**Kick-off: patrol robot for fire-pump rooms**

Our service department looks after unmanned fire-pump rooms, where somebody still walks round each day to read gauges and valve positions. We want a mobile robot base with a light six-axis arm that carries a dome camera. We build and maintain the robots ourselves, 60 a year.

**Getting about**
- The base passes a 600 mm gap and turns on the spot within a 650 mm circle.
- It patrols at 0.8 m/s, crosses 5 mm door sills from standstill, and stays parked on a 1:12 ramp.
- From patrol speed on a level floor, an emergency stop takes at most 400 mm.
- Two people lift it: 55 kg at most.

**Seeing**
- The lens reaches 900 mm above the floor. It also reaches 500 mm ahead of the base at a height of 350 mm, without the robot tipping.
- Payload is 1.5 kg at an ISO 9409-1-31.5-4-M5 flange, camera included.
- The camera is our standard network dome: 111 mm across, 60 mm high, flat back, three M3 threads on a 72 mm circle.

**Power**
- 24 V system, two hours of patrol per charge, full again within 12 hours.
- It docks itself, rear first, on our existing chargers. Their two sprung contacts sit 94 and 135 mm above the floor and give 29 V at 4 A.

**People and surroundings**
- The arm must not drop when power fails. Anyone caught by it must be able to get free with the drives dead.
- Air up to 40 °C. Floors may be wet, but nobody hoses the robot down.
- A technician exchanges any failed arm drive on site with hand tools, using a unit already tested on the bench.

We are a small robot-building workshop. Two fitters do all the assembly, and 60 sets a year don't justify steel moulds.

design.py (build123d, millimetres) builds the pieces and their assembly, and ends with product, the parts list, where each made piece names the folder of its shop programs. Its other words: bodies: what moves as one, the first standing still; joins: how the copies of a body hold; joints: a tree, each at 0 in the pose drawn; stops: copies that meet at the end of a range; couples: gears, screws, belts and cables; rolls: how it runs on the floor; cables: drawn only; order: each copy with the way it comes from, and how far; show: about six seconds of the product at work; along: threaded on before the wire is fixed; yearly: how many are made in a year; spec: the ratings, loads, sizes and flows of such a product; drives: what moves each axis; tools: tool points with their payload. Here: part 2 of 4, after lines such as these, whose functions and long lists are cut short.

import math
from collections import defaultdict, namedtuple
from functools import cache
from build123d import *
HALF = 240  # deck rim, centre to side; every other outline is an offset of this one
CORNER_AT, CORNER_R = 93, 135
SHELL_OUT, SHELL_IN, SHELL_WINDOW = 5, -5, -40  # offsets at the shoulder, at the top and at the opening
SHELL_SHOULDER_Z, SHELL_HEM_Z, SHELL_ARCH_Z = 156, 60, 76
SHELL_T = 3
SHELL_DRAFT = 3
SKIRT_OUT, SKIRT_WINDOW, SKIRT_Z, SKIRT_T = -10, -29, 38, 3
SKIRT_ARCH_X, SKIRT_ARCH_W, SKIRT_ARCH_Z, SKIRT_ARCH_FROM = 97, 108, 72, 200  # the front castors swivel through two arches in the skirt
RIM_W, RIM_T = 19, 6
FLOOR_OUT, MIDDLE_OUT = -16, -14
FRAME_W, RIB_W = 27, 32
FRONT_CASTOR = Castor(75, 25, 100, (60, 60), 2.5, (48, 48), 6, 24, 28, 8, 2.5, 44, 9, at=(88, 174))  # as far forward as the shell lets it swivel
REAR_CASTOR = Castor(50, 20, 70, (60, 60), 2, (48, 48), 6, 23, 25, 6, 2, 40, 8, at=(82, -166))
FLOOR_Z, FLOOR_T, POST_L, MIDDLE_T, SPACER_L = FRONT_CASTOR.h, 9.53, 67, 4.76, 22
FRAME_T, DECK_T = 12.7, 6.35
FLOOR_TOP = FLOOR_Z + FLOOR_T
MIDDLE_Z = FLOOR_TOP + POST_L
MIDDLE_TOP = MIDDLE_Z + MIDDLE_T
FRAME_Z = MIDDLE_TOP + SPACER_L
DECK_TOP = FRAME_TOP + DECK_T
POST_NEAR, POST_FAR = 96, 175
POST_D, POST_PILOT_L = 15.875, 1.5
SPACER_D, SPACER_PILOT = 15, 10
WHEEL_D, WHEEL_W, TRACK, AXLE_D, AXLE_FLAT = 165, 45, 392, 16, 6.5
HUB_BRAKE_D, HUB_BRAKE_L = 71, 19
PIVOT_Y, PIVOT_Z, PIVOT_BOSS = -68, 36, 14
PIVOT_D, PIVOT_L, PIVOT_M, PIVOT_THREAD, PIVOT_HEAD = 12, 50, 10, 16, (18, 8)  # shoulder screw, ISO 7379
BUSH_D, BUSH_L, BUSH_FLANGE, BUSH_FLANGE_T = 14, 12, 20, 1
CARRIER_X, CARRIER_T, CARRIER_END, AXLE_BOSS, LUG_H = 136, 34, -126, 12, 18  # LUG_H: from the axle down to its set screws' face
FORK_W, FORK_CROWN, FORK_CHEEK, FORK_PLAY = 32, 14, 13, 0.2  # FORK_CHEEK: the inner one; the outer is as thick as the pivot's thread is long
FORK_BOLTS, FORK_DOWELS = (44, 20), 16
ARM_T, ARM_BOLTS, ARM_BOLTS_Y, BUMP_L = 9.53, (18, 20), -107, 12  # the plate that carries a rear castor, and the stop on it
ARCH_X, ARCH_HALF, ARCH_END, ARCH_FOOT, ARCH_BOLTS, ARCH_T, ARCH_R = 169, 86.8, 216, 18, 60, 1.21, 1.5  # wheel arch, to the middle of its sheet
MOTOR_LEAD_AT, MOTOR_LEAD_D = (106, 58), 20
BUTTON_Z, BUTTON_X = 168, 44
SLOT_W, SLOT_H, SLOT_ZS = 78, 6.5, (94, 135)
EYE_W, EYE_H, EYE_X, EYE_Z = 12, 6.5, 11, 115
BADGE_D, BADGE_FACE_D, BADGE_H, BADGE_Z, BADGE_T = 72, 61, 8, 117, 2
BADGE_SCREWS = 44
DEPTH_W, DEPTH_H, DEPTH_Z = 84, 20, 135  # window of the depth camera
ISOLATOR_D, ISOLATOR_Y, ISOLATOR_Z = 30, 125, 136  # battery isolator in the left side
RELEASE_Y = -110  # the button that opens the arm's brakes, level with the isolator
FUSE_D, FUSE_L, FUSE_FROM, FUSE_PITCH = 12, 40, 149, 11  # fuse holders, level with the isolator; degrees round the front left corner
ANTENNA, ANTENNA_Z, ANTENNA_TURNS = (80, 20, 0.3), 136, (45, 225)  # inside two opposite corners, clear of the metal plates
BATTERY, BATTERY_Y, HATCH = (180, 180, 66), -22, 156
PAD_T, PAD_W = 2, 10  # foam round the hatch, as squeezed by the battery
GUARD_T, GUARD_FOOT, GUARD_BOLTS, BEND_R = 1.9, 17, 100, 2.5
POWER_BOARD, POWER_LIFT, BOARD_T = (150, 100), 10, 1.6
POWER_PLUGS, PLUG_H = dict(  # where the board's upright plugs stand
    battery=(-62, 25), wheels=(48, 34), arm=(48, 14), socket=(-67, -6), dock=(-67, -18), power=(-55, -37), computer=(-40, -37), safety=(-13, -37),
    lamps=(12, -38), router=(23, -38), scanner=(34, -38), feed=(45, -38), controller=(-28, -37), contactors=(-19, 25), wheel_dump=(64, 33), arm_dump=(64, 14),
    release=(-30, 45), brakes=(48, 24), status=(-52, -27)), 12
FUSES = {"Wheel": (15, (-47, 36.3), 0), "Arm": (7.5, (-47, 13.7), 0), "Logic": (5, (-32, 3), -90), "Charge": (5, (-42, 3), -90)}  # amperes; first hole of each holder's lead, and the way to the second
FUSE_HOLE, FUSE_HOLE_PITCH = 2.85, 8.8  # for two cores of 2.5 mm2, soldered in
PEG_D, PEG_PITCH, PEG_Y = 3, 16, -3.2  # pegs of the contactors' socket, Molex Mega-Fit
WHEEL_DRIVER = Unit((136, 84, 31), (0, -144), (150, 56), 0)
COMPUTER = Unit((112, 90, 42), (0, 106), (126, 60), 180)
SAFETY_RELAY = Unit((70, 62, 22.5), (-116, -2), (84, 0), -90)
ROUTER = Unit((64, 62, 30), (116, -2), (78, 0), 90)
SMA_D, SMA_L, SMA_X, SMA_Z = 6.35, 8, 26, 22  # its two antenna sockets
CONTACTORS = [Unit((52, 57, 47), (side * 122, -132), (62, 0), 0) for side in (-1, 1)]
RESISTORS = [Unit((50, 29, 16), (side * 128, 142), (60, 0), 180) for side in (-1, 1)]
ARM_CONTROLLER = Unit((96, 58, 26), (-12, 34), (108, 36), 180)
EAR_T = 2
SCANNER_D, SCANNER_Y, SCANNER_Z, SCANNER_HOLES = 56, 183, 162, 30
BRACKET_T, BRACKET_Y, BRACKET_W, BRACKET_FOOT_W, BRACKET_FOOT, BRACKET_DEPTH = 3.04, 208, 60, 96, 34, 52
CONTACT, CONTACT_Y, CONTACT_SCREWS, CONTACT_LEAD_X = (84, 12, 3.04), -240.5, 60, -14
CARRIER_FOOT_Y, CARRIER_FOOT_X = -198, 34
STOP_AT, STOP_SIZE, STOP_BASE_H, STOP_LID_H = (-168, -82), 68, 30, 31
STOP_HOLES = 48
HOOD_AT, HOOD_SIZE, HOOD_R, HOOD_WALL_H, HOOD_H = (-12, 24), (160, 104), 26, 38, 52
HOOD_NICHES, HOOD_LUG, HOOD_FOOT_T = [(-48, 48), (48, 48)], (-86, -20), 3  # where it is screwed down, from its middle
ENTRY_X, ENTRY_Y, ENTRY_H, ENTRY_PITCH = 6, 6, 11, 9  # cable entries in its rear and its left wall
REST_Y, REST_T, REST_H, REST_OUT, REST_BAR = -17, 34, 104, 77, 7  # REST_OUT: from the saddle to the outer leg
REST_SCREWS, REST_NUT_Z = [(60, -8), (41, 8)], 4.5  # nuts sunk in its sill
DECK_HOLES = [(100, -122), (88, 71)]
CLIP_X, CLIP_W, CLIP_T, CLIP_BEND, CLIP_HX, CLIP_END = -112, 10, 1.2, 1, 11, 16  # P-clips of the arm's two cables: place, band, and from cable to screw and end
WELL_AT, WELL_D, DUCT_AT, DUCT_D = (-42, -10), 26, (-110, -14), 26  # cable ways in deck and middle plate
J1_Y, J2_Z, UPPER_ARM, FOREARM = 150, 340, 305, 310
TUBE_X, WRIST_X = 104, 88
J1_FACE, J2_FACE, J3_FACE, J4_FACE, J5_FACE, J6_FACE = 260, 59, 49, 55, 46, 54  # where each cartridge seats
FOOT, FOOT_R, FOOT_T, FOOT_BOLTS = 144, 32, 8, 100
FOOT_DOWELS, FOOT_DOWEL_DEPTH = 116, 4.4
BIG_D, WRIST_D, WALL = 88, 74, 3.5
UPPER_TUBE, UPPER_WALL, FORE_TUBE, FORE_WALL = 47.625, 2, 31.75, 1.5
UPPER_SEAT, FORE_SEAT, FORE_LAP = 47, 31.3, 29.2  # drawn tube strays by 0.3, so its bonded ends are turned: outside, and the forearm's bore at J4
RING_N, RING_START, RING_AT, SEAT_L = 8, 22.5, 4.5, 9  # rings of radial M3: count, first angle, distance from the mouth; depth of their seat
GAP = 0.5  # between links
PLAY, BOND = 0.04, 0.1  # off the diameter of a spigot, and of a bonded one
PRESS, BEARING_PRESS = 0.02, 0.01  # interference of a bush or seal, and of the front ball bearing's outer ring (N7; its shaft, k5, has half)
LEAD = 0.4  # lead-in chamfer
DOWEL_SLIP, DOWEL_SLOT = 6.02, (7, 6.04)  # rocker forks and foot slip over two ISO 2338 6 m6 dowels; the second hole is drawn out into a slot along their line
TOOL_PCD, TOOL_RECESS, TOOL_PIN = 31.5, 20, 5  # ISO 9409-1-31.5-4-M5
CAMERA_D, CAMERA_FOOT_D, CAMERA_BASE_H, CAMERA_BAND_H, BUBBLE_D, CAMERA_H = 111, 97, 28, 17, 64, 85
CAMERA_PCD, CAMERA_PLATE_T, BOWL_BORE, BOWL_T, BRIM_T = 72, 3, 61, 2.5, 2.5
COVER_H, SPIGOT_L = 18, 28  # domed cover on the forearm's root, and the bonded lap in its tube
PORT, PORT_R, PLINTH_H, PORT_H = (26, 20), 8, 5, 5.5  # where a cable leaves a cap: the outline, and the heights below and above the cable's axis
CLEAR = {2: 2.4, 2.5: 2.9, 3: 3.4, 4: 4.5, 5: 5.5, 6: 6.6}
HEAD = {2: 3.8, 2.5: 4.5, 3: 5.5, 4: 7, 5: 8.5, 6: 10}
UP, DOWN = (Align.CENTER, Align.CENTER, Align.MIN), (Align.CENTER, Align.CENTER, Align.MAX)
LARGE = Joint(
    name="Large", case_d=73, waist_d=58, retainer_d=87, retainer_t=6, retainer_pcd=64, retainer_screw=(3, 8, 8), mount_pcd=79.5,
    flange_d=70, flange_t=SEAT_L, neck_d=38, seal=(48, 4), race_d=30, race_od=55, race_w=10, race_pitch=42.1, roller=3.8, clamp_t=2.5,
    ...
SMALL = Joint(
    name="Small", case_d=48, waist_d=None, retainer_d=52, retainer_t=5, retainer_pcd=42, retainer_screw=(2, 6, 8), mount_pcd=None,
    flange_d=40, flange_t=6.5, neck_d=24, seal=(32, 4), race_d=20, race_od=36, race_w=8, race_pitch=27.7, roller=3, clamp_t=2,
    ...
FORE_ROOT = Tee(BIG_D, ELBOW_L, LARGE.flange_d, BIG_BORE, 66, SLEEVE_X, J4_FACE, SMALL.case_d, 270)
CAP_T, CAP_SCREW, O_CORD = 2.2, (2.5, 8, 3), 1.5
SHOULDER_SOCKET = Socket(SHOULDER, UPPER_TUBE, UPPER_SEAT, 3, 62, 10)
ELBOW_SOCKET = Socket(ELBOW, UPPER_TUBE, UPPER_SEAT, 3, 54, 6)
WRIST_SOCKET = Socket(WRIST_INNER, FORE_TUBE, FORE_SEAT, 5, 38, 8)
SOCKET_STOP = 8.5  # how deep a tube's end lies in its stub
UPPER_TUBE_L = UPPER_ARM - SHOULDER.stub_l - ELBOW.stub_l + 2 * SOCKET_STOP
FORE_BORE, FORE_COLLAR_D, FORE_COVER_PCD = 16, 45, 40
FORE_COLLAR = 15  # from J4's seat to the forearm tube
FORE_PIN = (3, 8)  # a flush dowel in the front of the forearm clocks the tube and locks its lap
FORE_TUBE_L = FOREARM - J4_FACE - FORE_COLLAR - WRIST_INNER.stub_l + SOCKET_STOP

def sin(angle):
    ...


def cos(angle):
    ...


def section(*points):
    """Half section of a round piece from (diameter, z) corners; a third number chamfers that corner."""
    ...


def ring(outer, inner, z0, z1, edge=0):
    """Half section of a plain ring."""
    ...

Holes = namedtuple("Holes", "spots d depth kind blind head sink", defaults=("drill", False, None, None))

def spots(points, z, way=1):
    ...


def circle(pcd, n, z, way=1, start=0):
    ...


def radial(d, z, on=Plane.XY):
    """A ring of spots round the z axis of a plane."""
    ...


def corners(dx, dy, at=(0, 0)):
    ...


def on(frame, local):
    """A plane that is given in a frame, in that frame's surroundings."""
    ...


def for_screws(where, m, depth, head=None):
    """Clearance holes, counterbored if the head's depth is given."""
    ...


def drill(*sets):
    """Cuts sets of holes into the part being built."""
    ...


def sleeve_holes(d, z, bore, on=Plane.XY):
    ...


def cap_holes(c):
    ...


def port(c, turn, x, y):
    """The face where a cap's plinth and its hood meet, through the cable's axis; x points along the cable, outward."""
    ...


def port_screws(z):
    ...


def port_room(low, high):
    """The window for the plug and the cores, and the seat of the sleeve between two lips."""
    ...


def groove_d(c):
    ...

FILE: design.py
def make_cap(c, ports):
    """ports: (direction, x, y) of each cable's plinth."""
    spigot, groove = c.bore - 0.4, groove_d(c)
    with BuildPart() as cap:
        Cylinder(c.d / 2, c.h, align=UP)
        fillet(cap.edges().sort_by(Axis.Z)[-1], 3)
        revolve(section((0, 0), (spigot, 0), (spigot, -1.4), (groove, -1.4), (groove, -3.6), (spigot, -3.6), (spigot, -c.spigot, 0.5), (0, -c.spigot)), Axis.Z)
        revolve(ring(groove - 3, 0, -c.spigot, c.h - CAP_T), Axis.Z, mode=Mode.SUBTRACT)
        drill(cap_holes(c))
        for seat in (port(c, *place) for place in ports):
            with BuildSketch(seat):
                RectangleRounded(*PORT, PORT_R)
            extrude(amount=-PLINTH_H)
            room = port_room(-PLINTH_H - CAP_T, 1) & Box(PORT[0] + 1, PORT[1], 30, mode=Mode.PRIVATE)
            add(seat * room, mode=Mode.SUBTRACT)
            drill(Holes([on(seat, spot) for spot in port_screws(0)], 1.7, PLINTH_H + 1))
    return cap.part


def port_hood_holes():
    return Holes(port_screws(PORT_H), 2.4, PORT_H, head=(4.6, 1.5))


def make_port_hood():
    """Closes a cap's window; its two screws squeeze a slit sleeve on the cable."""
    with BuildPart() as hood:
        with BuildSketch():
            RectangleRounded(*PORT, PORT_R)
        extrude(amount=PORT_H)
        fillet(hood.edges().group_by(Axis.Z)[-1], 2)
        add(port_room(-1, PORT_H - 2), mode=Mode.SUBTRACT)
        drill(port_hood_holes())
    return hood.part


def socket_holes(s):
    return dict(ring=Holes(radial(s.tee.mouth, -RING_AT), 3, (s.tee.mouth - s.seat) / 2 + 0.5, "tap"))


def make_socket(s):
    """z = 0 on the stub's end face. The tube's turned end is bonded in with retaining compound, and the stub's screws pin it."""
    spigot, bore = s.tee.mouth - PLAY, s.seat + BOND
    with BuildPart() as socket:
        revolve(section((s.tube - 5, -SEAT_L - 0.4), (spigot, -SEAT_L - 0.4, 0.6), (spigot, 0), (s.tee.stub_d, 0, 0.3), (s.tee.stub_d, s.brim, 1.2), (s.collar_d, s.brim),
                        (s.tube + 3.6, s.collar_h), (bore, s.collar_h, LEAD), (bore, -SOCKET_STOP), (s.tube - 5, -SOCKET_STOP)), Axis.Z)
        drill(*socket_holes(s).values())
    return socket.part


def tube_holes(d, wall, *heights):
    return dict(pins=Holes([spot for z in heights for spot in radial(d, z)], 3.2, wall + 0.5))


UPPER_TUBE_HOLES = tube_holes(UPPER_TUBE, UPPER_WALL, SOCKET_STOP - RING_AT, UPPER_TUBE_L - SOCKET_STOP + RING_AT)
FORE_TUBE_HOLES = dict(tube_holes(FORE_TUBE, FORE_WALL, FORE_TUBE_L - SOCKET_STOP + RING_AT),
                       lap=Holes([Plane((0, FORE_TUBE / 2, SPIGOT_L / 2), (1, 0, 0), (0, 1, 0))], FORE_PIN[0] + 0.1, FORE_WALL + 0.5))


def tube_seat(s, end, way):
    """Corners of the turned end that lies in a socket, from the tube's end on; way: in which sense the tube runs on."""
    depth = SOCKET_STOP + s.collar_h
    return [(s.seat, end, LEAD), (s.seat, end + way * depth), (s.tube, end + way * (depth + LEAD))]


def make_upper_tube():
    bore = UPPER_TUBE - 2 * UPPER_WALL
    with BuildPart() as tube:
        revolve(section((bore, 0), *tube_seat(SHOULDER_SOCKET, 0, 1), *tube_seat(ELBOW_SOCKET, UPPER_TUBE_L, -1)[::-1], (bore, UPPER_TUBE_L)), Axis.Z)
        drill(*UPPER_TUBE_HOLES.values())
    return tube.part


def make_forearm_tube():
    bore, lap = FORE_TUBE - 2 * FORE_WALL, SPIGOT_L + 1
    with BuildPart() as tube:
        revolve(section((FORE_LAP, 0, LEAD), (FORE_TUBE, 0), *tube_seat(WRIST_SOCKET, FORE_TUBE_L, -1)[::-1], (bore, FORE_TUBE_L), (bore, lap + LEAD), (FORE_LAP, lap)), Axis.Z)
        drill(*FORE_TUBE_HOLES.values())
    return tube.part


def forearm_cover_holes():
    return Holes(circle(FORE_COVER_PCD, 3, GAP + COVER_H), CLEAR[2], GAP + COVER_H - FORE_COLLAR, head=(HEAD[2] + 0.5, 1.5))


def make_forearm_cover():
    """Turns with the forearm over J4's retainer and the cable's spiral; unscrewed, it slides up the tube."""
    d = FORE_ROOT.stub_d
    with BuildPart() as cover:
        with Locations((0, 0, GAP)):
            Cylinder(d / 2, COVER_H, align=UP)
        fillet(cover.edges().sort_by(Axis.Z)[-1], 8)
        revolve(section((0, 0), (d - 3, 0), (d - 3, FORE_COLLAR, 4), (FORE_TUBE + 0.4, FORE_COLLAR), (FORE_TUBE + 0.4, COVER_H + 1), (0, COVER_H + 1)), Axis.Z, mode=Mode.SUBTRACT)
        drill(forearm_cover_holes())
    return cover.part


FOOT_H = J1_FACE - LARGE.retainer_t - GAP - DECK_TOP
FOOT_BORE = 63


def foot_holes():
    return dict(bolts=for_screws(spots(corners(FOOT_BOLTS, FOOT_BOLTS), FOOT_T), 6, FOOT_T), dowels=Holes(spots(corners(FOOT_DOWELS, 0), 0, -1), DOWEL_SLIP, FOOT_DOWEL_DEPTH, "ream", True),
                ring=sleeve_holes(BIG_D, FOOT_H - RING_AT, LARGE.flange_d))


def make_foot():
    with BuildPart() as foot:
        with BuildSketch():
            RectangleRounded(FOOT, FOOT, FOOT_R)
        extrude(amount=FOOT_T)
        Cylinder(BIG_D / 2, FOOT_H, align=UP)
        revolve(section((0, 0), (FOOT_BORE, 0), (FOOT_BORE, FOOT_H - SEAT_L), (LARGE.flange_d, FOOT_H - SEAT_L), (LARGE.flange_d, FOOT_H - LEAD), (LARGE.flange_d + 2 * LEAD, FOOT_H), (0, FOOT_H)), Axis.Z, mode=Mode.SUBTRACT)
        drill(*foot_holes().values())
        dowels = foot_holes()["dowels"]
        with BuildSketch(dowels.spots[1]):
            SlotOverall(*DOWEL_SLOT)
        extrude(amount=-dowels.depth, mode=Mode.SUBTRACT)
    return foot.part


def make_wrist_tape(length, slant):
    """A black tape stuck on the outer wrist's barrel, on its +x side, centred on z = 0."""
    with BuildPart() as tape:
        revolve(ring(WRIST_D + 1.6, WRIST_D, -length, length), Axis.Z)
        with BuildSketch(Plane.YZ):
            Rectangle(13, length, rotation=slant)
        extrude(amount=WRIST_D, mode=Mode.INTERSECT)
    return tape.part


# ================================================================ camera; z = 0 on J6's seat
TOOL_Z = -SMALL.face
BRIM_D = CAMERA_PCD + 10


def bracket_holes():
    return dict(flange=for_screws(circle(TOOL_PCD, 4, TOOL_Z + 4, 1, 45), 5, 4), pin=Holes(circle(TOOL_PCD, 1, TOOL_Z + 4), TOOL_PIN + 0.1, 4),
                camera=for_screws(circle(CAMERA_PCD, 3, GAP, -1), 3, BRIM_T))


def make_camera_bracket():
    crown, room, top = BOWL_BORE - 0.4, SMALL.retainer_d + 3, GAP + BRIM_T
    with BuildPart() as bracket:
        revolve(section((room, GAP, 0.3), (BRIM_D, GAP, 0.3), (BRIM_D, top, 0.3), (crown, top), (crown, TOOL_Z + 4, 1), (TOOL_RECESS, TOOL_Z + 4), (TOOL_RECESS, TOOL_Z),
                        (SMALL.flange_d, TOOL_Z), (SMALL.flange_d, TOOL_Z - 2, LEAD), (room, TOOL_Z - 2)), Axis.Z)
        drill(*bracket_holes().values())
    return bracket.part


# From here on, z = 0 under the bowl.
BAND_TOP = CAMERA_BASE_H + CAMERA_BAND_H
CAMERA_SEAT = CAMERA_BASE_H - CAMERA_PLATE_T
CAMERA_BOARD = CAMERA_BASE_H + 5
CAMERA_THREADS, CAMERA_LEAD_X = Holes(circle(CAMERA_PCD, 3, CAMERA_SEAT, -1), 3, 7), -38


def make_camera_bowl():
    """Hides the bracket and the camera's lead, and carries the flat camera on three pillars. The lead is laid into its notch."""
    waist, rim, floor = CAMERA_D - 4, CAMERA_BASE_H - 0.2, BRIM_T + 3
    with BuildPart() as bowl:
        revolve(section((BRIM_D + 0.6, 0), (CAMERA_FOOT_D, 0, 2), (waist, CAMERA_BASE_H / 2), (CAMERA_D, rim), (CAMERA_D - 2 * BOWL_T, rim), (CAMERA_D - 2 * BOWL_T, CAMERA_SEAT - 1),
                        (waist - 2 * BOWL_T, CAMERA_BASE_H / 2), (CAMERA_FOOT_D - 1, floor), (BOWL_BORE, floor), (BOWL_BORE, BRIM_T, LEAD), (BRIM_D + 0.6, BRIM_T)), Axis.Z)
        with Locations((0, 0, BRIM_T)), PolarLocations(CAMERA_PCD / 2, 3):
            Cylinder(4.5, CAMERA_SEAT - BRIM_T, align=UP)
        with BuildSketch(Plane.YZ):
            SlotCenterToCenter(20, 7, rotation=90)
        extrude(amount=-CAMERA_D, mode=Mode.SUBTRACT)
        drill(for_screws(circle(CAMERA_PCD, 3, CAMERA_SEAT), 3, CAMERA_SEAT))
    return bowl.part


def make_camera_base():
    with BuildPart() as base:
        revolve(ring(CAMERA_D - 2 * BOWL_T - 0.6, 0, CAMERA_SEAT, CAMERA_BASE_H), Axis.Z)
        with Locations((0, 0, CAMERA_BASE_H)), PolarLocations(CAMERA_PCD / 2, 3):
            Cylinder(3.5, CAMERA_BOARD - CAMERA_BASE_H, align=UP)
        drill(CAMERA_THREADS, Holes(spots([(CAMERA_LEAD_X, 0)], CAMERA_BASE_H), 8, CAMERA_PLATE_T))
    return base.part


def make_camera_band():
    """The dark window in front of the infrared lamps."""
    with BuildPart() as band:
        revolve(section((CAMERA_D - 8, CAMERA_BASE_H), (CAMERA_D, CAMERA_BASE_H), (CAMERA_D - 5, BAND_TOP - 9), (CAMERA_D - 18, BAND_TOP), (CAMERA_D - 23, BAND_TOP), (CAMERA_D - 10, BAND_TOP - 9)), Axis.Z)
    return band.part


def make_camera_ring():
    with BuildPart() as top:
        revolve(section((BUBBLE_D, BAND_TOP), (CAMERA_D - 18, BAND_TOP), (CAMERA_D - 27, BAND_TOP + 4), (BUBBLE_D + 3, BAND_TOP + 7), (BUBBLE_D, BAND_TOP + 7)), Axis.Z)
    return top.part


def make_dome(d, foot, window=0):
    """The clear bubble, and the black liner under it with the lens's window."""
    centre = CAMERA_H - BUBBLE_D / 2
    with BuildPart() as dome:
        for r, mode in ((d / 2, Mode.ADD), (d / 2 - 1.5, Mode.SUBTRACT)):
            with BuildSketch(Plane.XZ) as half:
                with BuildLine():
                    Polyline((0, centre + r), (0, foot), (r, foot), (r, centre))
                    CenterArc((0, centre), r, 0, 90)
                make_face()
            revolve(axis=Axis.Z, mode=mode)
        if window:
            with Locations(Location((0, 0, centre), (-70, 0, 0))):
                Cylinder(window / 2, d, align=UP, mode=Mode.SUBTRACT)
    return dome.part


def make_camera_lens():
    """Lens and sensor block in its aiming cradle."""
    centre, foot = CAMERA_H - BUBBLE_D / 2, CAMERA_BOARD + BOARD_T
    with BuildPart() as lens:
        with Locations((0, 0, foot)):
            Cylinder(22, 3, align=UP)
            with GridLocations(30, 0, 2, 1):
                Box(3, 14, centre - foot + 6, align=UP)
        with Locations(Location((0, 0, centre), (-70, 0, 0))):
            Box(28, 26, 14)
            Cylinder(8, 24, align=UP)
    return lens.part


def make_camera_board():
    with BuildPart() as board:
        revolve(ring(CAMERA_FOOT_D - 3, 0, CAMERA_BOARD, CAMERA_BOARD + BOARD_T), Axis.Z)
        with Locations((0, 0, CAMERA_BOARD + BOARD_T)), PolarLocations(39, 6):
            Box(7, 14, 4, align=UP)
    return board.part


# ================================================================ base: plates
SIDE_AT = ((HALF - CORNER_R) ** 2 - 2 * CORNER_AT ** 2) / (2 * (CORNER_AT - HALF + CORNER_R))  # the bowed sides' centres lie this far beyond the middle
POSTS = corners(2 * POST_NEAR, 2 * POST_FAR) + corners(2 * POST_FAR, 2 * POST_NEAR)
SKIRT_SCREWS = corners(110, 2 * (HALF + SKIRT_WINDOW + 3)) + corners(2 * 188, 2 * 150)
SHELL_SCREWS = corners(240, 382) + corners(382, 240)
GUARD_SCREWS = corners(GUARD_BOLTS, BATTERY[1] + GUARD_FOOT + 10)  # from the battery's middle
POWER_SCREWS = corners(POWER_BOARD[0] - 10, POWER_BOARD[1] - 10) + corners(0, POWER_BOARD[1] - 10)  # from the board's middle, which lies over the battery's
ARCH_SCREWS = corners(2 * ARCH_X - ARCH_FOOT - 4, ARCH_BOLTS)
MOTOR_LEADS = corners(2 * MOTOR_LEAD_AT[0], 0, (0, MOTOR_LEAD_AT[1]))
BRACKET_SCREWS = corners(BRACKET_FOOT_W - 16, 0, (0, SCANNER_Y + 2))
CARRIER_SCREWS = corners(2 * CARRIER_FOOT_X, 0, (0, CARRIER_FOOT_Y))
FOOT_SCREWS, FOOT_PINS = corners(FOOT_BOLTS, FOOT_BOLTS, (0, J1_Y)), corners(FOOT_DOWELS, 0, (0, J1_Y))
STOP_SCREWS = corners(STOP_HOLES, STOP_HOLES, STOP_AT)[::3]
WHEEL_ROOM, WHEEL_ROOM_R = WHEEL_D + 12, 15  # a tyre swings fore and aft with its rocker; the round corners leave the posts their seats
FLOOR_UNITS = [WHEEL_DRIVER, COMPUTER, SAFETY_RELAY, ROUTER, *CONTACTORS, *RESISTORS]


def plan(offset, z=0):
    """The base's outline, moved outward by offset: four bowed sides and four round corners."""
    r, angle = CORNER_R + offset, math.degrees(math.atan2(CORNER_AT, CORNER_AT + SIDE_AT))
    u, v, w = CORNER_AT + r * cos(angle), CORNER_AT + r * sin(angle), CORNER_AT + r * cos(45)
    quarter = [Edge.make_three_point_arc((u, -v, z), (HALF + offset, 0, z), (u, v, z)), Edge.make_three_point_arc((u, v, z), (w, w, z), (v, u, z))]
    return Face(Wire([edge.rotate(Axis.Z, 90 * k) for k in range(4) for edge in quarter]))


def ears(unit):
    return corners(*unit.ears[::-1 if unit.turn % 180 else 1], unit.at)


def castor_bolts(c, side=1):
    return corners(*c.bolts[::-1], (side * c.at[0], c.at[1]))


def at_forks(dx, dy):
    return [p for side in (-1, 1) for p in corners(dx, dy, (side * CARRIER_X, PIVOT_Y))]


def at_battery(points):
    return [(x, y + BATTERY_Y) for x, y in points]


def floor_holes():
    fittings = SKIRT_SCREWS + at_battery(GUARD_SCREWS) + ARCH_SCREWS + BRACKET_SCREWS + CARRIER_SCREWS + [p for unit in FLOOR_UNITS for p in ears(unit)]
    return dict(posts=Holes(spots(POSTS, 0, -1), CLEAR[6], FLOOR_T, sink=13.5), forks=Holes(spots(at_forks(*FORK_BOLTS), FLOOR_T), CLEAR[6], FLOOR_T, sink=13.5),
                dowels=Holes(spots(at_forks(FORK_DOWELS, 0), 0, -1), 6, FLOOR_T, "ream"), fittings=Holes(spots(fittings, FLOOR_T), 4, FLOOR_T, "tap"),
                castors=Holes(spots(castor_bolts(FRONT_CASTOR, -1) + castor_bolts(FRONT_CASTOR), FLOOR_T), FRONT_CASTOR.bolt, FLOOR_T, "tap"))


def make_floor_plate():
    with BuildPart() as plate:
        with BuildSketch():
            add(plan(FLOOR_OUT))
            with GridLocations(TRACK + 40, 0, 2, 1):
                RectangleRounded(WHEEL_W + 46, WHEEL_ROOM, WHEEL_ROOM_R, mode=Mode.SUBTRACT)
            with Locations((0, BATTERY_Y)):
                RectangleRounded(HATCH, HATCH, 6, mode=Mode.SUBTRACT)
            with Locations(*MOTOR_LEADS):
                Circle(MOTOR_LEAD_D / 2, mode=Mode.SUBTRACT)
        extrude(amount=FLOOR_T)
        drill(*floor_holes().values())
    return plate.part


def middle_holes():
    return dict(posts=Holes(spots(POSTS, MIDDLE_T), SPACER_PILOT, MIDDLE_T), shell=Holes(spots(SHELL_SCREWS, MIDDLE_T), 4, MIDDLE_T, "tap"),
                board=Holes(spots(at_battery(POWER_SCREWS), MIDDLE_T), 3, MIDDLE_T, "tap"), duct=Holes(spots([DUCT_AT], MIDDLE_T), DUCT_D, MIDDLE_T))


def make_middle_plate():
    with BuildPart() as plate:
        with BuildSketch():
            add(plan(MIDDLE_OUT))
            with Locations((0, -HALF)):
                RectangleRounded(2 * BUTTON_X + 40, 76, 8, mode=Mode.SUBTRACT)  # behind the buttons
            with Locations((0, SCANNER_Y)):
                Circle(SCANNER_D / 2 + 3, mode=Mode.SUBTRACT)
        extrude(amount=MIDDLE_T)
        drill(*middle_holes().values())
    return plate.part


def frame_holes():
    return dict(posts=for_screws(spots(POSTS, FRAME_T), 6, FRAME_T), foot=Holes(spots(FOOT_SCREWS, FRAME_T), 6, FRAME_T, "tap"), dowels=Holes(spots(FOOT_PINS, FRAME_T), 6, FRAME_T, "ream"))


def make_deck_frame():
    """The dark edge under the rim, with the ribs and the pad that carry the arm."""
    with BuildPart() as frame:
        with BuildSketch() as outline:
            add(plan(0))
            add(plan(-FRAME_W), mode=Mode.SUBTRACT)
            with GridLocations(0, 2 * HALF, 1, 2):
                Rectangle(2 * HALF, 2 * (HALF - POST_FAR) + RIB_W)
            with Locations((0, POST_NEAR)):
                Rectangle(2 * HALF, RIB_W)
            with Locations((0, J1_Y)):
                Rectangle(FOOT, FOOT_BOLTS)
            with Locations(*corners(2 * POST_FAR + 40, 0, (0, -POST_NEAR))):
                SlotCenterToCenter(40, RIB_W)
            add(plan(0), mode=Mode.INTERSECT)
        extrude(amount=FRAME_T)
        drill(*frame_holes().values())
    return frame.part


def hood_screws():
    return [(x + HOOD_AT[0], y + HOOD_AT[1]) for x, y in (*HOOD_NICHES, HOOD_LUG)]


def clip_screws():
    return corners(0, ENTRY_PITCH + 2 * CLIP_HX, (CLIP_X, HOOD_AT[1] + ENTRY_Y))


def deck_holes():
    return dict(posts=Holes(spots(POSTS, DECK_T), CLEAR[6], DECK_T, sink=13.5), foot=for_screws(spots(FOOT_SCREWS + FOOT_PINS, DECK_T), 6, DECK_T),
                fittings=Holes(spots(STOP_SCREWS + ears(ARM_CONTROLLER) + hood_screws() + clip_screws(), DECK_T), 4, DECK_T, "tap"), spare=Holes(spots(DECK_HOLES, DECK_T), 6, DECK_T, "tap"),
                rest=for_screws(spots([(TUBE_X + x, REST_Y + y) for x, y in REST_SCREWS], 0, -1), 4, DECK_T),
                well=Holes(spots([WELL_AT], DECK_T), WELL_D, DECK_T))


def make_deck():
    with BuildPart() as deck:
        extrude(plan(-RIM_W - 0.3), DECK_T)
        drill(*deck_holes().values())
    return deck.part


def make_rim():
    with BuildPart() as rim:
        with BuildSketch():
            add(plan(0))
            add(plan(-RIM_W), mode=Mode.SUBTRACT)
        extrude(amount=RIM_T)
    return rim.part


def post_holes():
    return dict(low=Holes(spots([(0, 0)], 0, -1), 6, 14, "tap", True), high=Holes(spots([(0, 0)], POST_L + POST_PILOT_L), 6, 15, "tap", True))


def make_post():
    """Its pilot leads the middle plate to its place."""
    pilot, top = SPACER_PILOT - 0.3, POST_L + POST_PILOT_L
    with BuildPart() as post:
        revolve(section((0, 0), (POST_D, 0, 0.6), (POST_D, POST_L, 0.6), (pilot, POST_L), (pilot, top, 0.8), (0, top)), Axis.Z)
        drill(*post_holes().values())
    return post.part


def make_spacer():
    """Opens the scanner's gap; its pilot stands in the middle plate."""
    pilot = SPACER_PILOT - 0.3
    with BuildPart() as spacer:
        revolve(section((CLEAR[6], -3), (pilot, -3, LEAD), (pilot, 0), (SPACER_D, 0, 0.3), (SPACER_D, SPACER_L, 0.3), (CLEAR[6], SPACER_L)), Axis.Z)
    return spacer.part


# ================================================================ base: running gear; x from the carrier's middle outward, y forward, z = 0 on the floor
AXLE_Z, ARM_Z = WHEEL_D / 2, REAR_CASTOR.h
FORK_GAP = CARRIER_T / 2 + BUSH_FLANGE_T + FORK_PLAY  # from the middle to each cheek
ARM_CASTOR = REAR_CASTOR.at[0] - CARRIER_X, REAR_CASTOR.at[1]

ARM_SCREWS = corners(*ARM_BOLTS, (0, ARM_BOLTS_Y))


def swing(y, z, r=0):
    """How far a rocker turns until a point of it, or a round of radius r about that point, meets the floor plate."""
    lever = math.hypot(y - PIVOT_Y, z - PIVOT_Z)
    return round(math.degrees(math.asin((FLOOR_Z - r - PIVOT_Z) / lever) - math.asin((z - PIVOT_Z) / lever)), 2)


def across(x, y, z):
    """A spot on a face that looks along x."""
    return Plane((x, y, z), (0, 1, 0), (math.copysign(1, x), 0, 0))


def carrier_holes():
    return dict(pivot=Holes([across(CARRIER_T / 2, PIVOT_Y, PIVOT_Z)], BUSH_D, CARRIER_T, "ream"), axle=Holes([across(CARRIER_T / 2, 0, AXLE_Z)], AXLE_D, CARRIER_T, "ream"),
                locks=Holes(spots(corners(20, 0), AXLE_Z - LUG_H, -1), 6, LUG_H - AXLE_D / 2 + 1, "tap"), arm=Holes(spots(ARM_SCREWS, ARM_Z), 6, 12, "tap", True))


def make_wheel_carrier():
    """The rocker: the axle in front of the pivot, the castor's arm behind it."""
    top, lug, low = AXLE_Z + AXLE_BOSS, AXLE_Z - LUG_H, PIVOT_Z - PIVOT_BOSS
    outline = [(CARRIER_END, ARM_Z, 2), (CARRIER_END, ARM_Z - 18, 6), (PIVOT_Y - 12, low, PIVOT_BOSS), (PIVOT_Y + 12, low, PIVOT_BOSS), (-14, lug, 12), (AXLE_BOSS, lug, 4),
               (AXLE_BOSS, top, AXLE_BOSS), (-14, top, AXLE_BOSS), (PIVOT_Y + 16, ARM_Z, 12)]  # corners and their radii
    with BuildPart() as carrier:
        with BuildSketch(Plane.YZ.offset(-CARRIER_T / 2)) as side:
            Polygon(*(corner[:2] for corner in outline), align=None)
            for y, z, r in outline:
                fillet(side.vertices().sort_by_distance((y, z, 0))[0], r)
        extrude(amount=CARRIER_T)
        drill(*carrier_holes().values())
    return carrier.part


def fork_holes():
    return dict(pivot=Holes([across(-FORK_GAP - FORK_CHEEK, 0, PIVOT_Z)], PIVOT_D, FORK_CHEEK, "ream"), thread=Holes([across(FORK_GAP + PIVOT_THREAD, 0, PIVOT_Z)], PIVOT_M, PIVOT_THREAD, "tap"),
                bolts=Holes(spots(corners(*FORK_BOLTS), FLOOR_Z), 6, 12, "tap", True), dowels=Holes(spots(corners(FORK_DOWELS, 0), FLOOR_Z), DOWEL_SLIP, 8, "ream", True))


def make_rocker_fork():
    """Hangs under the floor plate; y = 0 on the pivot."""
    low, roof = PIVOT_Z - PIVOT_BOSS, FLOOR_Z - FORK_CROWN
    with BuildPart() as fork:
        with BuildSketch(Plane.XZ) as front:
            with Locations((-FORK_GAP - FORK_CHEEK, low)):
                Rectangle(FORK_CHEEK + 2 * FORK_GAP + PIVOT_THREAD, FLOOR_Z - low, align=Align.MIN)
            Rectangle(2 * FORK_GAP, 2 * roof, mode=Mode.SUBTRACT)
            fillet(front.vertices().group_by(Axis.Y)[1], 6.5)
            chamfer(front.vertices().group_by(Axis.Y)[0], 1)
        extrude(amount=FORK_W / 2, both=True)
        drill(*fork_holes().values())
        dowels = fork_holes()["dowels"]
        with BuildSketch(dowels.spots[1]):
            SlotOverall(*DOWEL_SLOT)
        extrude(amount=-dowels.depth, mode=Mode.SUBTRACT)
    return fork.part


def make_pivot_screw():
    """z = 0 at the shoulder's end."""
    (head, h), d = PIVOT_HEAD, PIVOT_D - 0.02
    with BuildPart() as screw:
        revolve(section((0, PIVOT_L + h), (head, PIVOT_L + h, 0.7), (head, PIVOT_L), (d, PIVOT_L), (d, 0, LEAD), (7.9, 0), (7.9, -3), (PIVOT_M, -3), (PIVOT_M, -PIVOT_THREAD, 0.9), (0, -PIVOT_THREAD)), Axis.Z)
        with BuildSketch(Plane.XY.offset(PIVOT_L + h)):
            RegularPolygon(3, 6, major_radius=False)
        extrude(amount=-4.9, mode=Mode.SUBTRACT)
    return screw.part


def castor_arm_holes():
    return dict(carrier=for_screws(spots(ARM_SCREWS, ARM_T), 6, ARM_T), castor=Holes(spots(corners(*REAR_CASTOR.bolts, ARM_CASTOR) + [ARM_CASTOR], ARM_T), REAR_CASTOR.bolt, ARM_T, "tap"))


def make_castor_arm():
    """z = 0 on the carrier; on the left side it lies turned over."""
    (x, y), half, side, front = ARM_CASTOR, REAR_CASTOR.plate[0] / 2 + 1, CARRIER_T / 2, ARM_BOLTS_Y + ARM_BOLTS[1] / 2 + 8
    with BuildPart() as arm:
        with BuildSketch() as outline:
            Polygon((x - half, y - half), (x + half, y - half), (side, y + half), (side, front), (-side, front), (-side, front - 26), (x - 12, y + half), (x - half, y + half), align=None)
            fillet(outline.vertices(), 5)
        extrude(amount=ARM_T)
        drill(*castor_arm_holes().values())
    return arm.part


def make_bush():
    with BuildPart() as bush:
        bore, end = PIVOT_D + 0.04, BUSH_FLANGE_T - BUSH_L
        revolve(section((bore, end), (BUSH_D + PRESS, end, 0.5), (BUSH_D + PRESS, 0), (BUSH_FLANGE, 0), (BUSH_FLANGE, BUSH_FLANGE_T), (bore, BUSH_FLANGE_T)), Axis.Z)
    return bush.part


ARCH_H, ARCH_BEND = POST_L - 0.7, ARCH_R + ARCH_T / 2
ARCH_FOOT_W = 2 * (ARCH_HALF - ARCH_BEND - 2)


def make_wheel_arch():
    """Keeps what the tyre throws out of the bay; in place on the right, z = 0 on the floor plate."""
    with BuildPart() as arch:
        with BuildSketch(Plane.XY.offset(0.3)):
            with BuildLine():
                FilletPolyline((ARCH_END, -ARCH_HALF), (ARCH_X, -ARCH_HALF), (ARCH_X, ARCH_HALF), (ARCH_END, ARCH_HALF), radius=ARCH_BEND)
            trace(line_width=ARCH_T)
        extrude(amount=ARCH_H - 0.3)
        Box(2 * ARCH_END, 2 * (ARCH_HALF - ARCH_BEND), ARCH_R + ARCH_T, align=UP, mode=Mode.SUBTRACT)  # relief beside the foot
        with BuildSketch(Plane.XZ):
            with BuildLine():
                FilletPolyline((ARCH_X - ARCH_FOOT, ARCH_T / 2), (ARCH_X, ARCH_T / 2), (ARCH_X, 10), radius=ARCH_BEND)
            trace(line_width=ARCH_T)
        extrude(amount=ARCH_FOOT_W / 2, both=True)
        drill(Holes(spots(ARCH_SCREWS[2:], ARCH_T), 5, ARCH_T))
    return arch.part


HUB_D = WHEEL_D - 36
AXLE_END = CARRIER_X - CARRIER_T / 2 - TRACK / 2
HUB_WEB = -9  # the brake is screwed to this face of the stator


def make_hub_stator():
    """Axle with its flat, and the wound core; z is the axle, outward."""
    shoulder = CARRIER_X + CARRIER_T / 2 - TRACK / 2
    with BuildPart() as stator:
        revolve(section((7, AXLE_END), (AXLE_D - PLAY, AXLE_END, 0.8), (AXLE_D - PLAY, shoulder), (20, shoulder), (20, -13), (HUB_D - 17, -13), (HUB_D - 17, 13), (78, 13), (78, HUB_WEB), (20, HUB_WEB),
                        (20, 18), (0, 18), (0, 0), (7, 0)), Axis.Z)
        with Locations((AXLE_FLAT, 0, AXLE_END)):
            Box(4, AXLE_D, CARRIER_T - 2, align=(Align.MIN, Align.CENTER, Align.MIN), mode=Mode.SUBTRACT)
    return stator.part


def make_hub_brake():
    """Coil, springs, armature and back plate, round the disc that the rotor's boss turns."""
    top = HUB_WEB + HUB_BRAKE_L
    with BuildPart() as brake:
        revolve(section((28, HUB_WEB), (HUB_BRAKE_D, HUB_WEB), (HUB_BRAKE_D, top, 0.5), (34, top), (34, top - 1.5), (60, top - 1.5), (60, top - 4), (28, top - 4)), Axis.Z)
    return brake.part


def make_hub_brake_disc():
    top = HUB_WEB + HUB_BRAKE_L
    with BuildPart() as disc:
        revolve(section((22, top - 3.8), (58, top - 3.8), (58, top - 1.7), (30, top - 1.7), (30, top + 1), (22, top + 1)), Axis.Z)
    return disc.part


def make_hub_rotor():
    w = WHEEL_W / 2
    with BuildPart() as rotor:
        revolve(section((20.1, -w), (HUB_D, -w, 2), (HUB_D, w, 2), (0, w), (0, 19), (20.1, 19), (20.1, 11), (42, 11), (42, 18), (HUB_D - 16, 18), (HUB_D - 16, -18), (42, -18), (42, -14), (20.1, -14)), Axis.Z)
    return rotor.part


def make_tyre():
    with BuildPart() as tyre:
        revolve(ring(WHEEL_D, HUB_D, -WHEEL_W / 2, WHEEL_W / 2), Axis.Z)
        fillet(tyre.edges().filter_by(GeomType.CIRCLE).group_by(SortBy.RADIUS)[-1], 13)
    return tyre.part


def make_castor_plate(c):
    with BuildPart() as plate:
        with Locations((0, 0, -c.plate_t / 2)):
            Box(*c.plate, c.plate_t)
        fillet(plate.edges().filter_by(Axis.Z), 2.5 * c.plate_t)
        with GridLocations(*c.bolts, 2, 2):
            Hole(c.bolt / 2 + 0.1)
        with Locations((0, 0, -c.plate_t)):  # upper ball race
            Cone(0.36 * c.race, 0.46 * c.race, 0.45 * c.race_h, rotation=(180, 0, 0), align=(Align.CENTER, Align.CENTER, Align.MIN))
        floor = c.plate_t + c.race_h + c.t
        Cylinder(c.axle / 2 + 1, floor + 0.2, align=DOWN)  # king pin, riveted under the fork
        with Locations((0, 0, -floor - 0.2)):
            Cone(0.8 * c.axle + 1, 0.6 * c.axle, 0.3 * c.axle, rotation=(180, 0, 0), align=(Align.CENTER, Align.CENTER, Align.MIN))
        Cylinder(0.8 * c.axle, c.plate_t, mode=Mode.SUBTRACT)  # the pin's head lies sunk in the plate
    return plate.part


def make_castor_fork(c):
    top, axle = -c.plate_t - c.race_h, c.d / 2 - c.h
    with BuildPart() as fork:
        with BuildSketch(Plane.YZ):  # bent sheet: a crown and two legs
            with Locations((0, top - c.h)):
                RectangleRounded(c.hub + 2 * c.t, 2 * c.h, 2.5 * c.t)
                RectangleRounded(c.hub, 2 * c.h - 2 * c.t, 1.5 * c.t, mode=Mode.SUBTRACT)
        extrude(amount=2 * c.d, both=True)
        with BuildSketch(Plane.XZ):  # outline from the side
            with Locations((-c.trail, axle)):
                Circle(1.3 * c.axle)
            with Locations((0, top - c.race_h / 2)):
                Rectangle(c.race, c.race_h)
            make_hull()
        extrude(amount=c.d, both=True, mode=Mode.INTERSECT)
        with Locations((0, 0, top)):  # lower ball race
            Cone(c.race / 2, 0.46 * c.race, 0.5 * c.race_h, align=(Align.CENTER, Align.CENTER, Align.MIN))
        with Locations((0, 0, top)):
            Cylinder(c.axle / 2 + 1.1, 3 * c.race_h, mode=Mode.SUBTRACT)
        with Locations(Location((-c.trail, 0, axle), (90, 0, 0))):
            Cylinder(c.axle / 2, c.hub + 2 * c.t)
        for side in (-1, 1):  # the axle's riveted heads
            with BuildSketch(Plane((-c.trail, side * (c.hub / 2 + c.t), axle), (1, 0, 0), (0, side, 0))):
                Circle(0.8 * c.axle)
            extrude(amount=1.5)
    return fork.part


def make_castor_wheel(c):
    with BuildPart() as wheel:
        with Locations(Location((-c.trail, 0, c.d / 2 - c.h), (90, 0, 0))):
            Cylinder(c.d / 2, c.w)
        fillet(wheel.edges().filter_by(GeomType.CIRCLE), 0.16 * c.w)
        for side in (-1, 1):
            with Locations(Location((-c.trail, side * c.w / 2, c.d / 2 - c.h), (90, 0, 0))):
                Cylinder(0.38 * c.d, 0.06 * c.w, mode=Mode.SUBTRACT)  # the rim lies in from the tread
                Cylinder(0.33 * c.d, 0.6 * c.w, mode=Mode.SUBTRACT)
        with Locations(Location((-c.trail, 0, c.d / 2 - c.h), (90, 0, 0))):
            Cylinder(0.9 * c.axle + 2, c.hub - 0.4)
            Cylinder(c.axle / 2 + 0.1, 2 * c.hub, mode=Mode.SUBTRACT)
    return wheel.part


# ================================================================ base: shell and skirt, in place
SHELL_TOP = MIDDLE_TOP + SHELL_T
SHOULDER_SLOPE = math.degrees(math.atan2(SHELL_OUT - SHELL_IN, SHELL_TOP - SHELL_SHOULDER_Z))


def wall_at(z):
    """Offset of the shell's outside at a height."""
    slope = SHELL_DRAFT if z < SHELL_SHOULDER_Z else SHOULDER_SLOPE
    return SHELL_OUT + (SHELL_SHOULDER_Z - z) * sin(slope) / cos(slope)


def drawn(rows, radii):
    """A formed dish through (offset, z) rows from its rim up, with a radius at each row after the first."""
    with BuildPart() as dish:
        loft([plan(*row) for row in rows], ruled=True)
        for (_, z), r in zip(rows[1:], radii):
            fillet(dish.edges().filter_by_position(Axis.Z, z - 0.01, z + 0.01), r)
    return dish.part


def shell_body(inset, low):
    knee = SHELL_SHOULDER_Z - inset * sin((SHELL_DRAFT + SHOULDER_SLOPE) / 2) / cos((SHOULDER_SLOPE - SHELL_DRAFT) / 2)
    rows = [(wall_at(low) - inset / cos(SHELL_DRAFT), low), (wall_at(knee) - inset / cos(SHELL_DRAFT), knee), (wall_at(SHELL_TOP - inset) - inset / cos(SHOULDER_SLOPE), SHELL_TOP - inset)]
    return drawn(rows, (20 - inset, 7 - inset))


def hem(near, far):
    """What is trimmed off the shell's lower edge, seen from one side: an arch in the middle and one toward each corner."""
    def ogee(x0, z0, x1, z1):
        r = ((x1 - x0) ** 2 + (z1 - z0) ** 2) / (4 * (z1 - z0))
        RadiusArc((x0, z0), ((x0 + x1) / 2, (z0 + z1) / 2), -r)
        RadiusArc(((x0 + x1) / 2, (z0 + z1) / 2), (x1, z1), r)

    with BuildSketch() as cut:
        with BuildLine():
            if near:
                ogee(0, SHELL_ARCH_Z, near, SHELL_HEM_Z)
            Line((near, SHELL_HEM_Z), (far, SHELL_HEM_Z))
            ogee(far, SHELL_HEM_Z, HEM_END, SHELL_ARCH_Z)
            Polyline((HEM_END, SHELL_ARCH_Z), (HALF + 20, SHELL_ARCH_Z), (HALF + 20, 0), (0, 0))
            mirror(about=Plane.YZ)
        make_face()
    return cut.sketch


ANTENNA_FEED = Vector(CORNER_R + wall_at(ANTENNA_Z) - SHELL_T - 1.5, 0, ANTENNA_Z)
HEMS = {180: (0, 100), 90: (91, 103), 270: (91, 103), 0: (68, 80)}  # turn from the rear face: from where to where the edge is lowest
HEM_END = 190
HEM_FROM = 186  # each side is trimmed from here outward
SLOTS = [(0, z, SLOT_W, SLOT_H) for z in SLOT_ZS] + [(x, EYE_Z, EYE_W, EYE_H) for x in (-EYE_X, EYE_X)]


def on_shell(turn, x, z):
    """A spot on the shell's outside; turn 0 is the rear face, 90 the right side."""
    r, slope = HALF + SIDE_AT + wall_at(z), SHELL_DRAFT if z < SHELL_SHOULDER_Z else SHOULDER_SLOPE
    a = math.degrees(math.asin(x / r))
    at, out = Vector(x, SIDE_AT - r * cos(a), z), Vector(sin(a) * cos(slope), -cos(a) * cos(slope), sin(slope))
    return Plane(at.rotate(Axis.Z, turn), Vector(cos(a), sin(a), 0).rotate(Axis.Z, turn), out.rotate(Axis.Z, turn))


def on_corner(angle, z):
    """A spot on the outside of the shell's front left corner, below the shoulder."""
    r = CORNER_R + wall_at(z)
    return Plane((r * cos(angle) - CORNER_AT, r * sin(angle) + CORNER_AT, z), (-sin(angle), cos(angle), 0), (cos(angle) * cos(SHELL_DRAFT), sin(angle) * cos(SHELL_DRAFT), sin(SHELL_DRAFT)))


def shell_holes():
    deep, sides = SHELL_T + 1.5, [on_shell(turn, 0, BADGE_Z) for turn in (90, 270)]
    return dict(power=Holes([on_shell(0, -BUTTON_X, BUTTON_Z)], 19.5, deep), stop=Holes([on_shell(0, 0, BUTTON_Z)], 16.5, deep), socket=Holes([on_shell(0, BUTTON_X, BUTTON_Z)], 16.5, deep),
                lamps=Holes(sides, 6, deep), badges=Holes([side.shift_origin(side.origin + side.y_dir * (s * BADGE_SCREWS / 2)) for side in sides for s in (-1, 1)], 3, deep),
                top=Holes(spots(SHELL_SCREWS, SHELL_TOP), 5, deep), isolator=Holes([on_shell(270, -ISOLATOR_Y, ISOLATOR_Z)], ISOLATOR_D + 0.5, deep),
                release=Holes([on_shell(270, -RELEASE_Y, ISOLATOR_Z)], 16.5, deep),
                **{name: Holes([on_corner(FUSE_FROM - k * FUSE_PITCH, ISOLATOR_Z)], FUSE_D + 0.5, deep) for k, name in enumerate(FUSES)})


def shell_window():
    with BuildSketch() as window:
        add(plan(SHELL_WINDOW))
        with Locations((0, SCANNER_Y)):
            Circle(SCANNER_D / 2 + 3)
    return window.face()


def make_shell():
    with BuildPart() as shell:
        add(shell_body(0, SHELL_HEM_Z - 2))
        add(shell_body(SHELL_T, SHELL_HEM_Z - 4), mode=Mode.SUBTRACT)
        extrude(Pos(0, 0, MIDDLE_Z) * shell_window(), 20, dir=(0, 0, 1), mode=Mode.SUBTRACT)
        for turn, low in HEMS.items():
            extrude(Rot(0, 0, turn) * Plane.XZ.offset(HEM_FROM).location * hem(*low), 80, dir=(sin(turn), -cos(turn), 0), mode=Mode.SUBTRACT)
        with BuildSketch(Plane.XZ.offset(HALF - 10)):
            for x, z, w, h in SLOTS:
                with Locations((x, z)):
                    RectangleRounded(w, h, 2.5)
        extrude(amount=30, mode=Mode.SUBTRACT)
        with BuildSketch(Plane.XZ.offset(-HALF - 20)), Locations((0, DEPTH_Z)):
            RectangleRounded(DEPTH_W, DEPTH_H, 8)
        extrude(amount=30, mode=Mode.SUBTRACT)
        drill(*shell_holes().values())
    return shell.part


def skirt_body(inset, low):
    top = FLOOR_TOP + SKIRT_T - inset
    return drawn([(SKIRT_OUT - inset + (FLOOR_TOP - z) * sin(SHELL_DRAFT), z) for z in (low, top)], (6 - inset,))


def skirt_window():
    with BuildSketch() as window:
        Rectangle(2 * HALF, WHEEL_ROOM)
        add(plan(SKIRT_OUT - SKIRT_T), mode=Mode.INTERSECT)  # beside the tyres the flange is trimmed back to the wall
        add(plan(SKIRT_WINDOW))
    return window.sketch


def skirt_arches():
    """Seen from the front."""
    with BuildSketch() as arches:
        with Locations(*corners(2 * SKIRT_ARCH_X, 0, (0, SKIRT_ARCH_Z))):
            RectangleRounded(SKIRT_ARCH_W, SKIRT_ARCH_Z - SKIRT_Z + 16, 14, align=(Align.CENTER, Align.MAX))
    return arches.sketch


def skirt_holes():
    return dict(top=Holes(spots(SKIRT_SCREWS, FLOOR_TOP + SKIRT_T), 5, SKIRT_T + 0.5))


def make_skirt():
    with BuildPart() as skirt:
        add(skirt_body(0, SKIRT_Z))
        add(skirt_body(SKIRT_T, SKIRT_Z - 2), mode=Mode.SUBTRACT)
        extrude(Pos(0, 0, FLOOR_Z) * skirt_window(), 20, dir=(0, 0, 1), mode=Mode.SUBTRACT)
        extrude(Plane.XZ.offset(-SKIRT_ARCH_FROM).location * skirt_arches(), HALF - SKIRT_ARCH_FROM, dir=(0, 1, 0), mode=Mode.SUBTRACT)
        drill(*skirt_holes().values())
    return skirt.part


def make_badge_ring():
    """A translucent ring with two screw bosses, lit from inside; z points out of the shell."""
    with BuildPart() as badge:
        revolve(section((8, 0), (BADGE_D, 0), (BADGE_D, BADGE_H, 2), (BADGE_FACE_D + 0.4, BADGE_H), (BADGE_FACE_D + 0.4, BADGE_H - BADGE_T), (BADGE_FACE_D - 5, BADGE_H - BADGE_T), (BADGE_FACE_D - 5, 2), (8, 2)), Axis.Z)
        with GridLocations(0, BADGE_SCREWS, 1, 2):
            Cylinder(4, BADGE_H - BADGE_T, align=UP)
            Cylinder(1, BADGE_H - BADGE_T, align=UP, mode=Mode.SUBTRACT)
    return badge.part


def make_badge_disc():
    with BuildPart() as disc:
        Cylinder(BADGE_FACE_D / 2, BADGE_T, align=UP)
    return disc.part


def make_panel_part(thread, length, head, h):
    """A button or socket; z = 0 on the panel's face."""
    with BuildPart() as part:
        revolve(section((0, h), (head, h, min(h / 3, 1.5)), (head, 0), (thread, 0), (thread, -length, 1), (0, -length)), Axis.Z)
    return part.part


def make_panel_nut(thread):
    with BuildPart() as nut:
        with BuildSketch():
            RegularPolygon(thread / 2 + 1.5, 6, major_radius=False)
            Circle(thread / 2, mode=Mode.SUBTRACT)
        extrude(amount=-3)
    return nut.part


def make_mushroom(d, neck, h):
    with BuildPart() as head:
        revolve(section((0, 0), (neck, 0), (neck, h - 9), (d, h - 8), (d, h - 2), (d - 7, h), (0, h)), Axis.Z)
    return head.part


def make_isolator():
    with BuildPart() as isolator:
        add(make_panel_part(ISOLATOR_D, 40, 38, 3))
        Box(32, 8, 12, align=UP)  # handle
    return isolator.part


def make_release_button():
    """The button lies sunk in its collar, so that no knock presses it."""
    with BuildPart() as button:
        add(make_panel_part(16, 24, 20, 4))
        drill(Holes(spots([(0, 0)], 4), 13, 3))
    return button.part


def make_fuse_holder():
    with BuildPart() as holder:
        add(make_panel_part(FUSE_D, FUSE_L, 15, 4))
        with Locations((0, 0, 4)):
            Box(1.5, 10, 2, align=DOWN, mode=Mode.SUBTRACT)  # slot of the cap, which brings the fuse out
    return holder.part


def make_antenna():
    """A flexible dipole as it lies on the inside of a corner of the shell; the corner's centre is the z axis."""
    length, h, t = ANTENNA
    wall, angle = [(2 * (CORNER_R + wall_at(z) - SHELL_T / cos(SHELL_DRAFT)), z) for z in (ANTENNA_Z - h / 2, ANTENNA_Z + h / 2)], math.degrees(length / CORNER_R)
    with BuildPart() as antenna:
        revolve(Rot(0, 0, -angle / 2) * section(*wall, *((d - 2 * t, z) for d, z in wall[::-1])), Axis.Z, angle)
        with Locations(ANTENNA_FEED):
            Box(2.6, 6, 4)  # the lead is soldered on here
    return antenna.part


def make_charge_socket():
    with BuildPart() as socket:
        add(make_panel_part(16, 20, 21, 3))
        with Locations((0, 11, 0)):
            Box(8, 8, 3, align=UP)  # hinge of the dust flap
        drill(Holes(circle(7, 3, 3), 2, 8))
    return socket.part


# ================================================================ base: what the shell hides
GUARD_HALF, GUARD_BEND = BATTERY[0] / 2 + 0.5 + GUARD_T / 2, BEND_R + GUARD_T / 2  # to the middle of the tray's sheet
GUARD_FLAT = GUARD_HALF - GUARD_BEND  # half the length of each wall
BATTERY_Z, BATTERY_SOCKET, BATTERY_DATA = FLOOR_Z - PAD_T - BATTERY[2], (-40, 40), (-58, 40)


def make_battery():
    with BuildPart() as battery:
        Box(*BATTERY, align=UP)
        fillet(battery.edges().filter_by_position(Axis.Z, 0, BATTERY[2] - 1), 4)
        with Locations((*BATTERY_SOCKET, BATTERY[2])):
            Box(16, 9, 8, align=DOWN, mode=Mode.SUBTRACT)  # keyed socket
        with Locations((*BATTERY_DATA, BATTERY[2])):
            Box(10, 6, 8, align=DOWN, mode=Mode.SUBTRACT)  # CAN socket of its management board
    return battery.part


def make_guard_pad():
    with BuildPart() as pad:
        with BuildSketch():
            Rectangle(HATCH + 2 * PAD_W, HATCH + 2 * PAD_W)
            Rectangle(HATCH, HATCH, mode=Mode.SUBTRACT)
        extrude(amount=PAD_T)
    return pad.part


def guard_path():
    """Middle line of the tray's sheet from flange to flange, (y, z) from the middle of the battery's underside."""
    y, top, low = GUARD_HALF, BATTERY[2] + PAD_T - GUARD_T / 2, -GUARD_T / 2
    return [(-y - GUARD_BEND - GUARD_FOOT, top), (-y, top), (-y, low), (y, low), (y, top), (y + GUARD_BEND + GUARD_FOOT, top)]


def make_battery_guard():
    """A tray of four walls, which presses the battery on the foam round the hatch; its open corners drain it."""
    path, wall = guard_path(), BATTERY[2] + PAD_T - 0.5
    with BuildPart() as guard:
        for plane, line in ((Plane.YZ, path), (Plane.XZ, [(-GUARD_HALF, wall), *path[2:4], (GUARD_HALF, wall)])):
            with BuildSketch(plane):
                with BuildLine():
                    FilletPolyline(*line, radius=GUARD_BEND)
                trace(line_width=GUARD_T)
            extrude(amount=GUARD_FLAT, both=True)
        tips = guard.edges().filter_by(Axis.Z).group_by(Axis.Y)
        chamfer(tips[0] + tips[-1], GUARD_FOOT - 1)  # to pass the castors
        drill(Holes(spots(GUARD_SCREWS, BATTERY[2] + PAD_T), 5, GUARD_T))
    return guard.part


def bracket_path():
    """Middle line of the sensor bracket's sheet, (y, z) over the floor plate."""
    t = BRACKET_T / 2
    return [(BRACKET_Y - BRACKET_FOOT, t), (BRACKET_Y - t, t), (BRACKET_Y - t, SCANNER_Z - FLOOR_TOP - t), (BRACKET_Y - BRACKET_DEPTH, SCANNER_Z - FLOOR_TOP - t)]


def sensor_bracket_holes():
    back, scanner = [Plane((x, BRACKET_Y - BRACKET_T, DEPTH_Z - FLOOR_TOP), (1, 0, 0), (0, -1, 0)) for x in (-22.5, 22.5)], corners(SCANNER_HOLES, 0, (0, SCANNER_Y))
    return dict(foot=for_screws(spots(BRACKET_SCREWS, BRACKET_T), 4, BRACKET_T), camera=for_screws(back, 3, BRACKET_T),
                scanner=for_screws(spots(scanner, SCANNER_Z - FLOOR_TOP - BRACKET_T, -1), 3, BRACKET_T), driver=Holes(spots(scanner, BRACKET_T), 9, BRACKET_T))


def make_sensor_bracket():
    with BuildPart() as bracket:
        with BuildSketch(Plane.YZ):
            with BuildLine():
                FilletPolyline(*bracket_path(), radius=1.5 * BRACKET_T + BRACKET_T / 2)
            trace(line_width=BRACKET_T)
        extrude(amount=BRACKET_W / 2, both=True)
        with Locations((0, BRACKET_Y - BRACKET_FOOT, 0)):
            Box(BRACKET_FOOT_W, BRACKET_FOOT - 12, BRACKET_T, align=(Align.CENTER, Align.MIN, Align.MIN))
        drill(*sensor_bracket_holes().values())
    return bracket.part


def make_scanner():
    top = FRAME_Z - 2 - SCANNER_Z
    with BuildPart() as scanner:
        revolve(section((0, 0), (SCANNER_D, 0), (SCANNER_D, top - 18, 1), (SCANNER_D - 6, top - 18), (SCANNER_D - 9, top, 1.5), (0, top)), Axis.Z)
        drill(Holes(spots(corners(SCANNER_HOLES, 0), 0, -1), 3, 7))
    return scanner.part


def make_depth_camera():
    """z = 0 on its back."""
    with BuildPart() as camera:
        with BuildSketch():
            SlotOverall(90, 25)
        extrude(amount=30)
        drill(Holes(spots(corners(45, 0), 0, -1), 3, 7), Holes(spots([(-28, 0), (-8, 0), (18, 0), (32, 0)], 30), 9, 1))
    return camera.part


def make_unit(unit, fins=0):
    """A bought box on a flange with ears, with its sockets along one end."""
    (w, d, h), (ex, ey) = unit.size, unit.ears
    with BuildPart() as box:
        Box(w, d, h, align=UP)
        Box(max(w, ex + 10), max(d, ey + 10), EAR_T, align=UP)
        if fins:
            with Locations((0, 0, h)), GridLocations(w / (fins + 1), 0, fins, 1):
                Box(4, d, 6, align=DOWN, mode=Mode.SUBTRACT)
        with Locations((0, d / 2, h / 2)), GridLocations(24, 0, max(int(w // 26), 1), 1):
            Box(16, 12, 10, mode=Mode.SUBTRACT)
        drill(for_screws(spots(corners(ex, ey), EAR_T), 4, EAR_T))
    return box.part


def make_router():
    with BuildPart() as router:
        add(make_unit(ROUTER))
        with BuildSketch(Plane.XZ.offset(-ROUTER.size[1] / 2)), Locations(*corners(2 * SMA_X, 0, (0, SMA_Z))):
            Circle(SMA_D / 2)
        extrude(amount=-SMA_L)
    return router.part


def along_fuse_holes(name, share):
    _, (x, y), turn = FUSES[name]
    return x + share * FUSE_HOLE_PITCH * cos(turn), y + share * FUSE_HOLE_PITCH * sin(turn)


def make_power_board():
    x, y = POWER_PLUGS["contactors"]
    with BuildPart() as board:
        Box(*POWER_BOARD, BOARD_T, align=UP)
        drill(Holes(spots(POWER_SCREWS, BOARD_T), 3.2, BOARD_T), Holes(spots(corners(PEG_PITCH, 0, (x, y + PEG_Y)), BOARD_T), PEG_D, BOARD_T),
              Holes(spots([along_fuse_holes(name, k) for name in FUSES for k in (0, 1)], BOARD_T), FUSE_HOLE, BOARD_T))
    return board.part


def contact_holes():
    return dict(screws=Holes(spots(corners(CONTACT_SCREWS, 0), CONTACT[2]), 3, CONTACT[2], "tap"))


def make_contact():
    with BuildPart() as contact:
        with BuildSketch():
            RectangleRounded(*CONTACT[:2], 2)
        extrude(amount=CONTACT[2])
        drill(*contact_holes().values())
    return contact.part


CONTACT_BACK = CONTACT_Y + CONTACT[2]
CONTACT_WALL = 5


def contact_screws():
    return Holes([Plane((x, CONTACT_BACK + CONTACT_WALL, z), (1, 0, 0), (0, 1, 0)) for z in SLOT_ZS for x, _ in corners(CONTACT_SCREWS, 0)], CLEAR[3], CONTACT_WALL, sink=6.8)
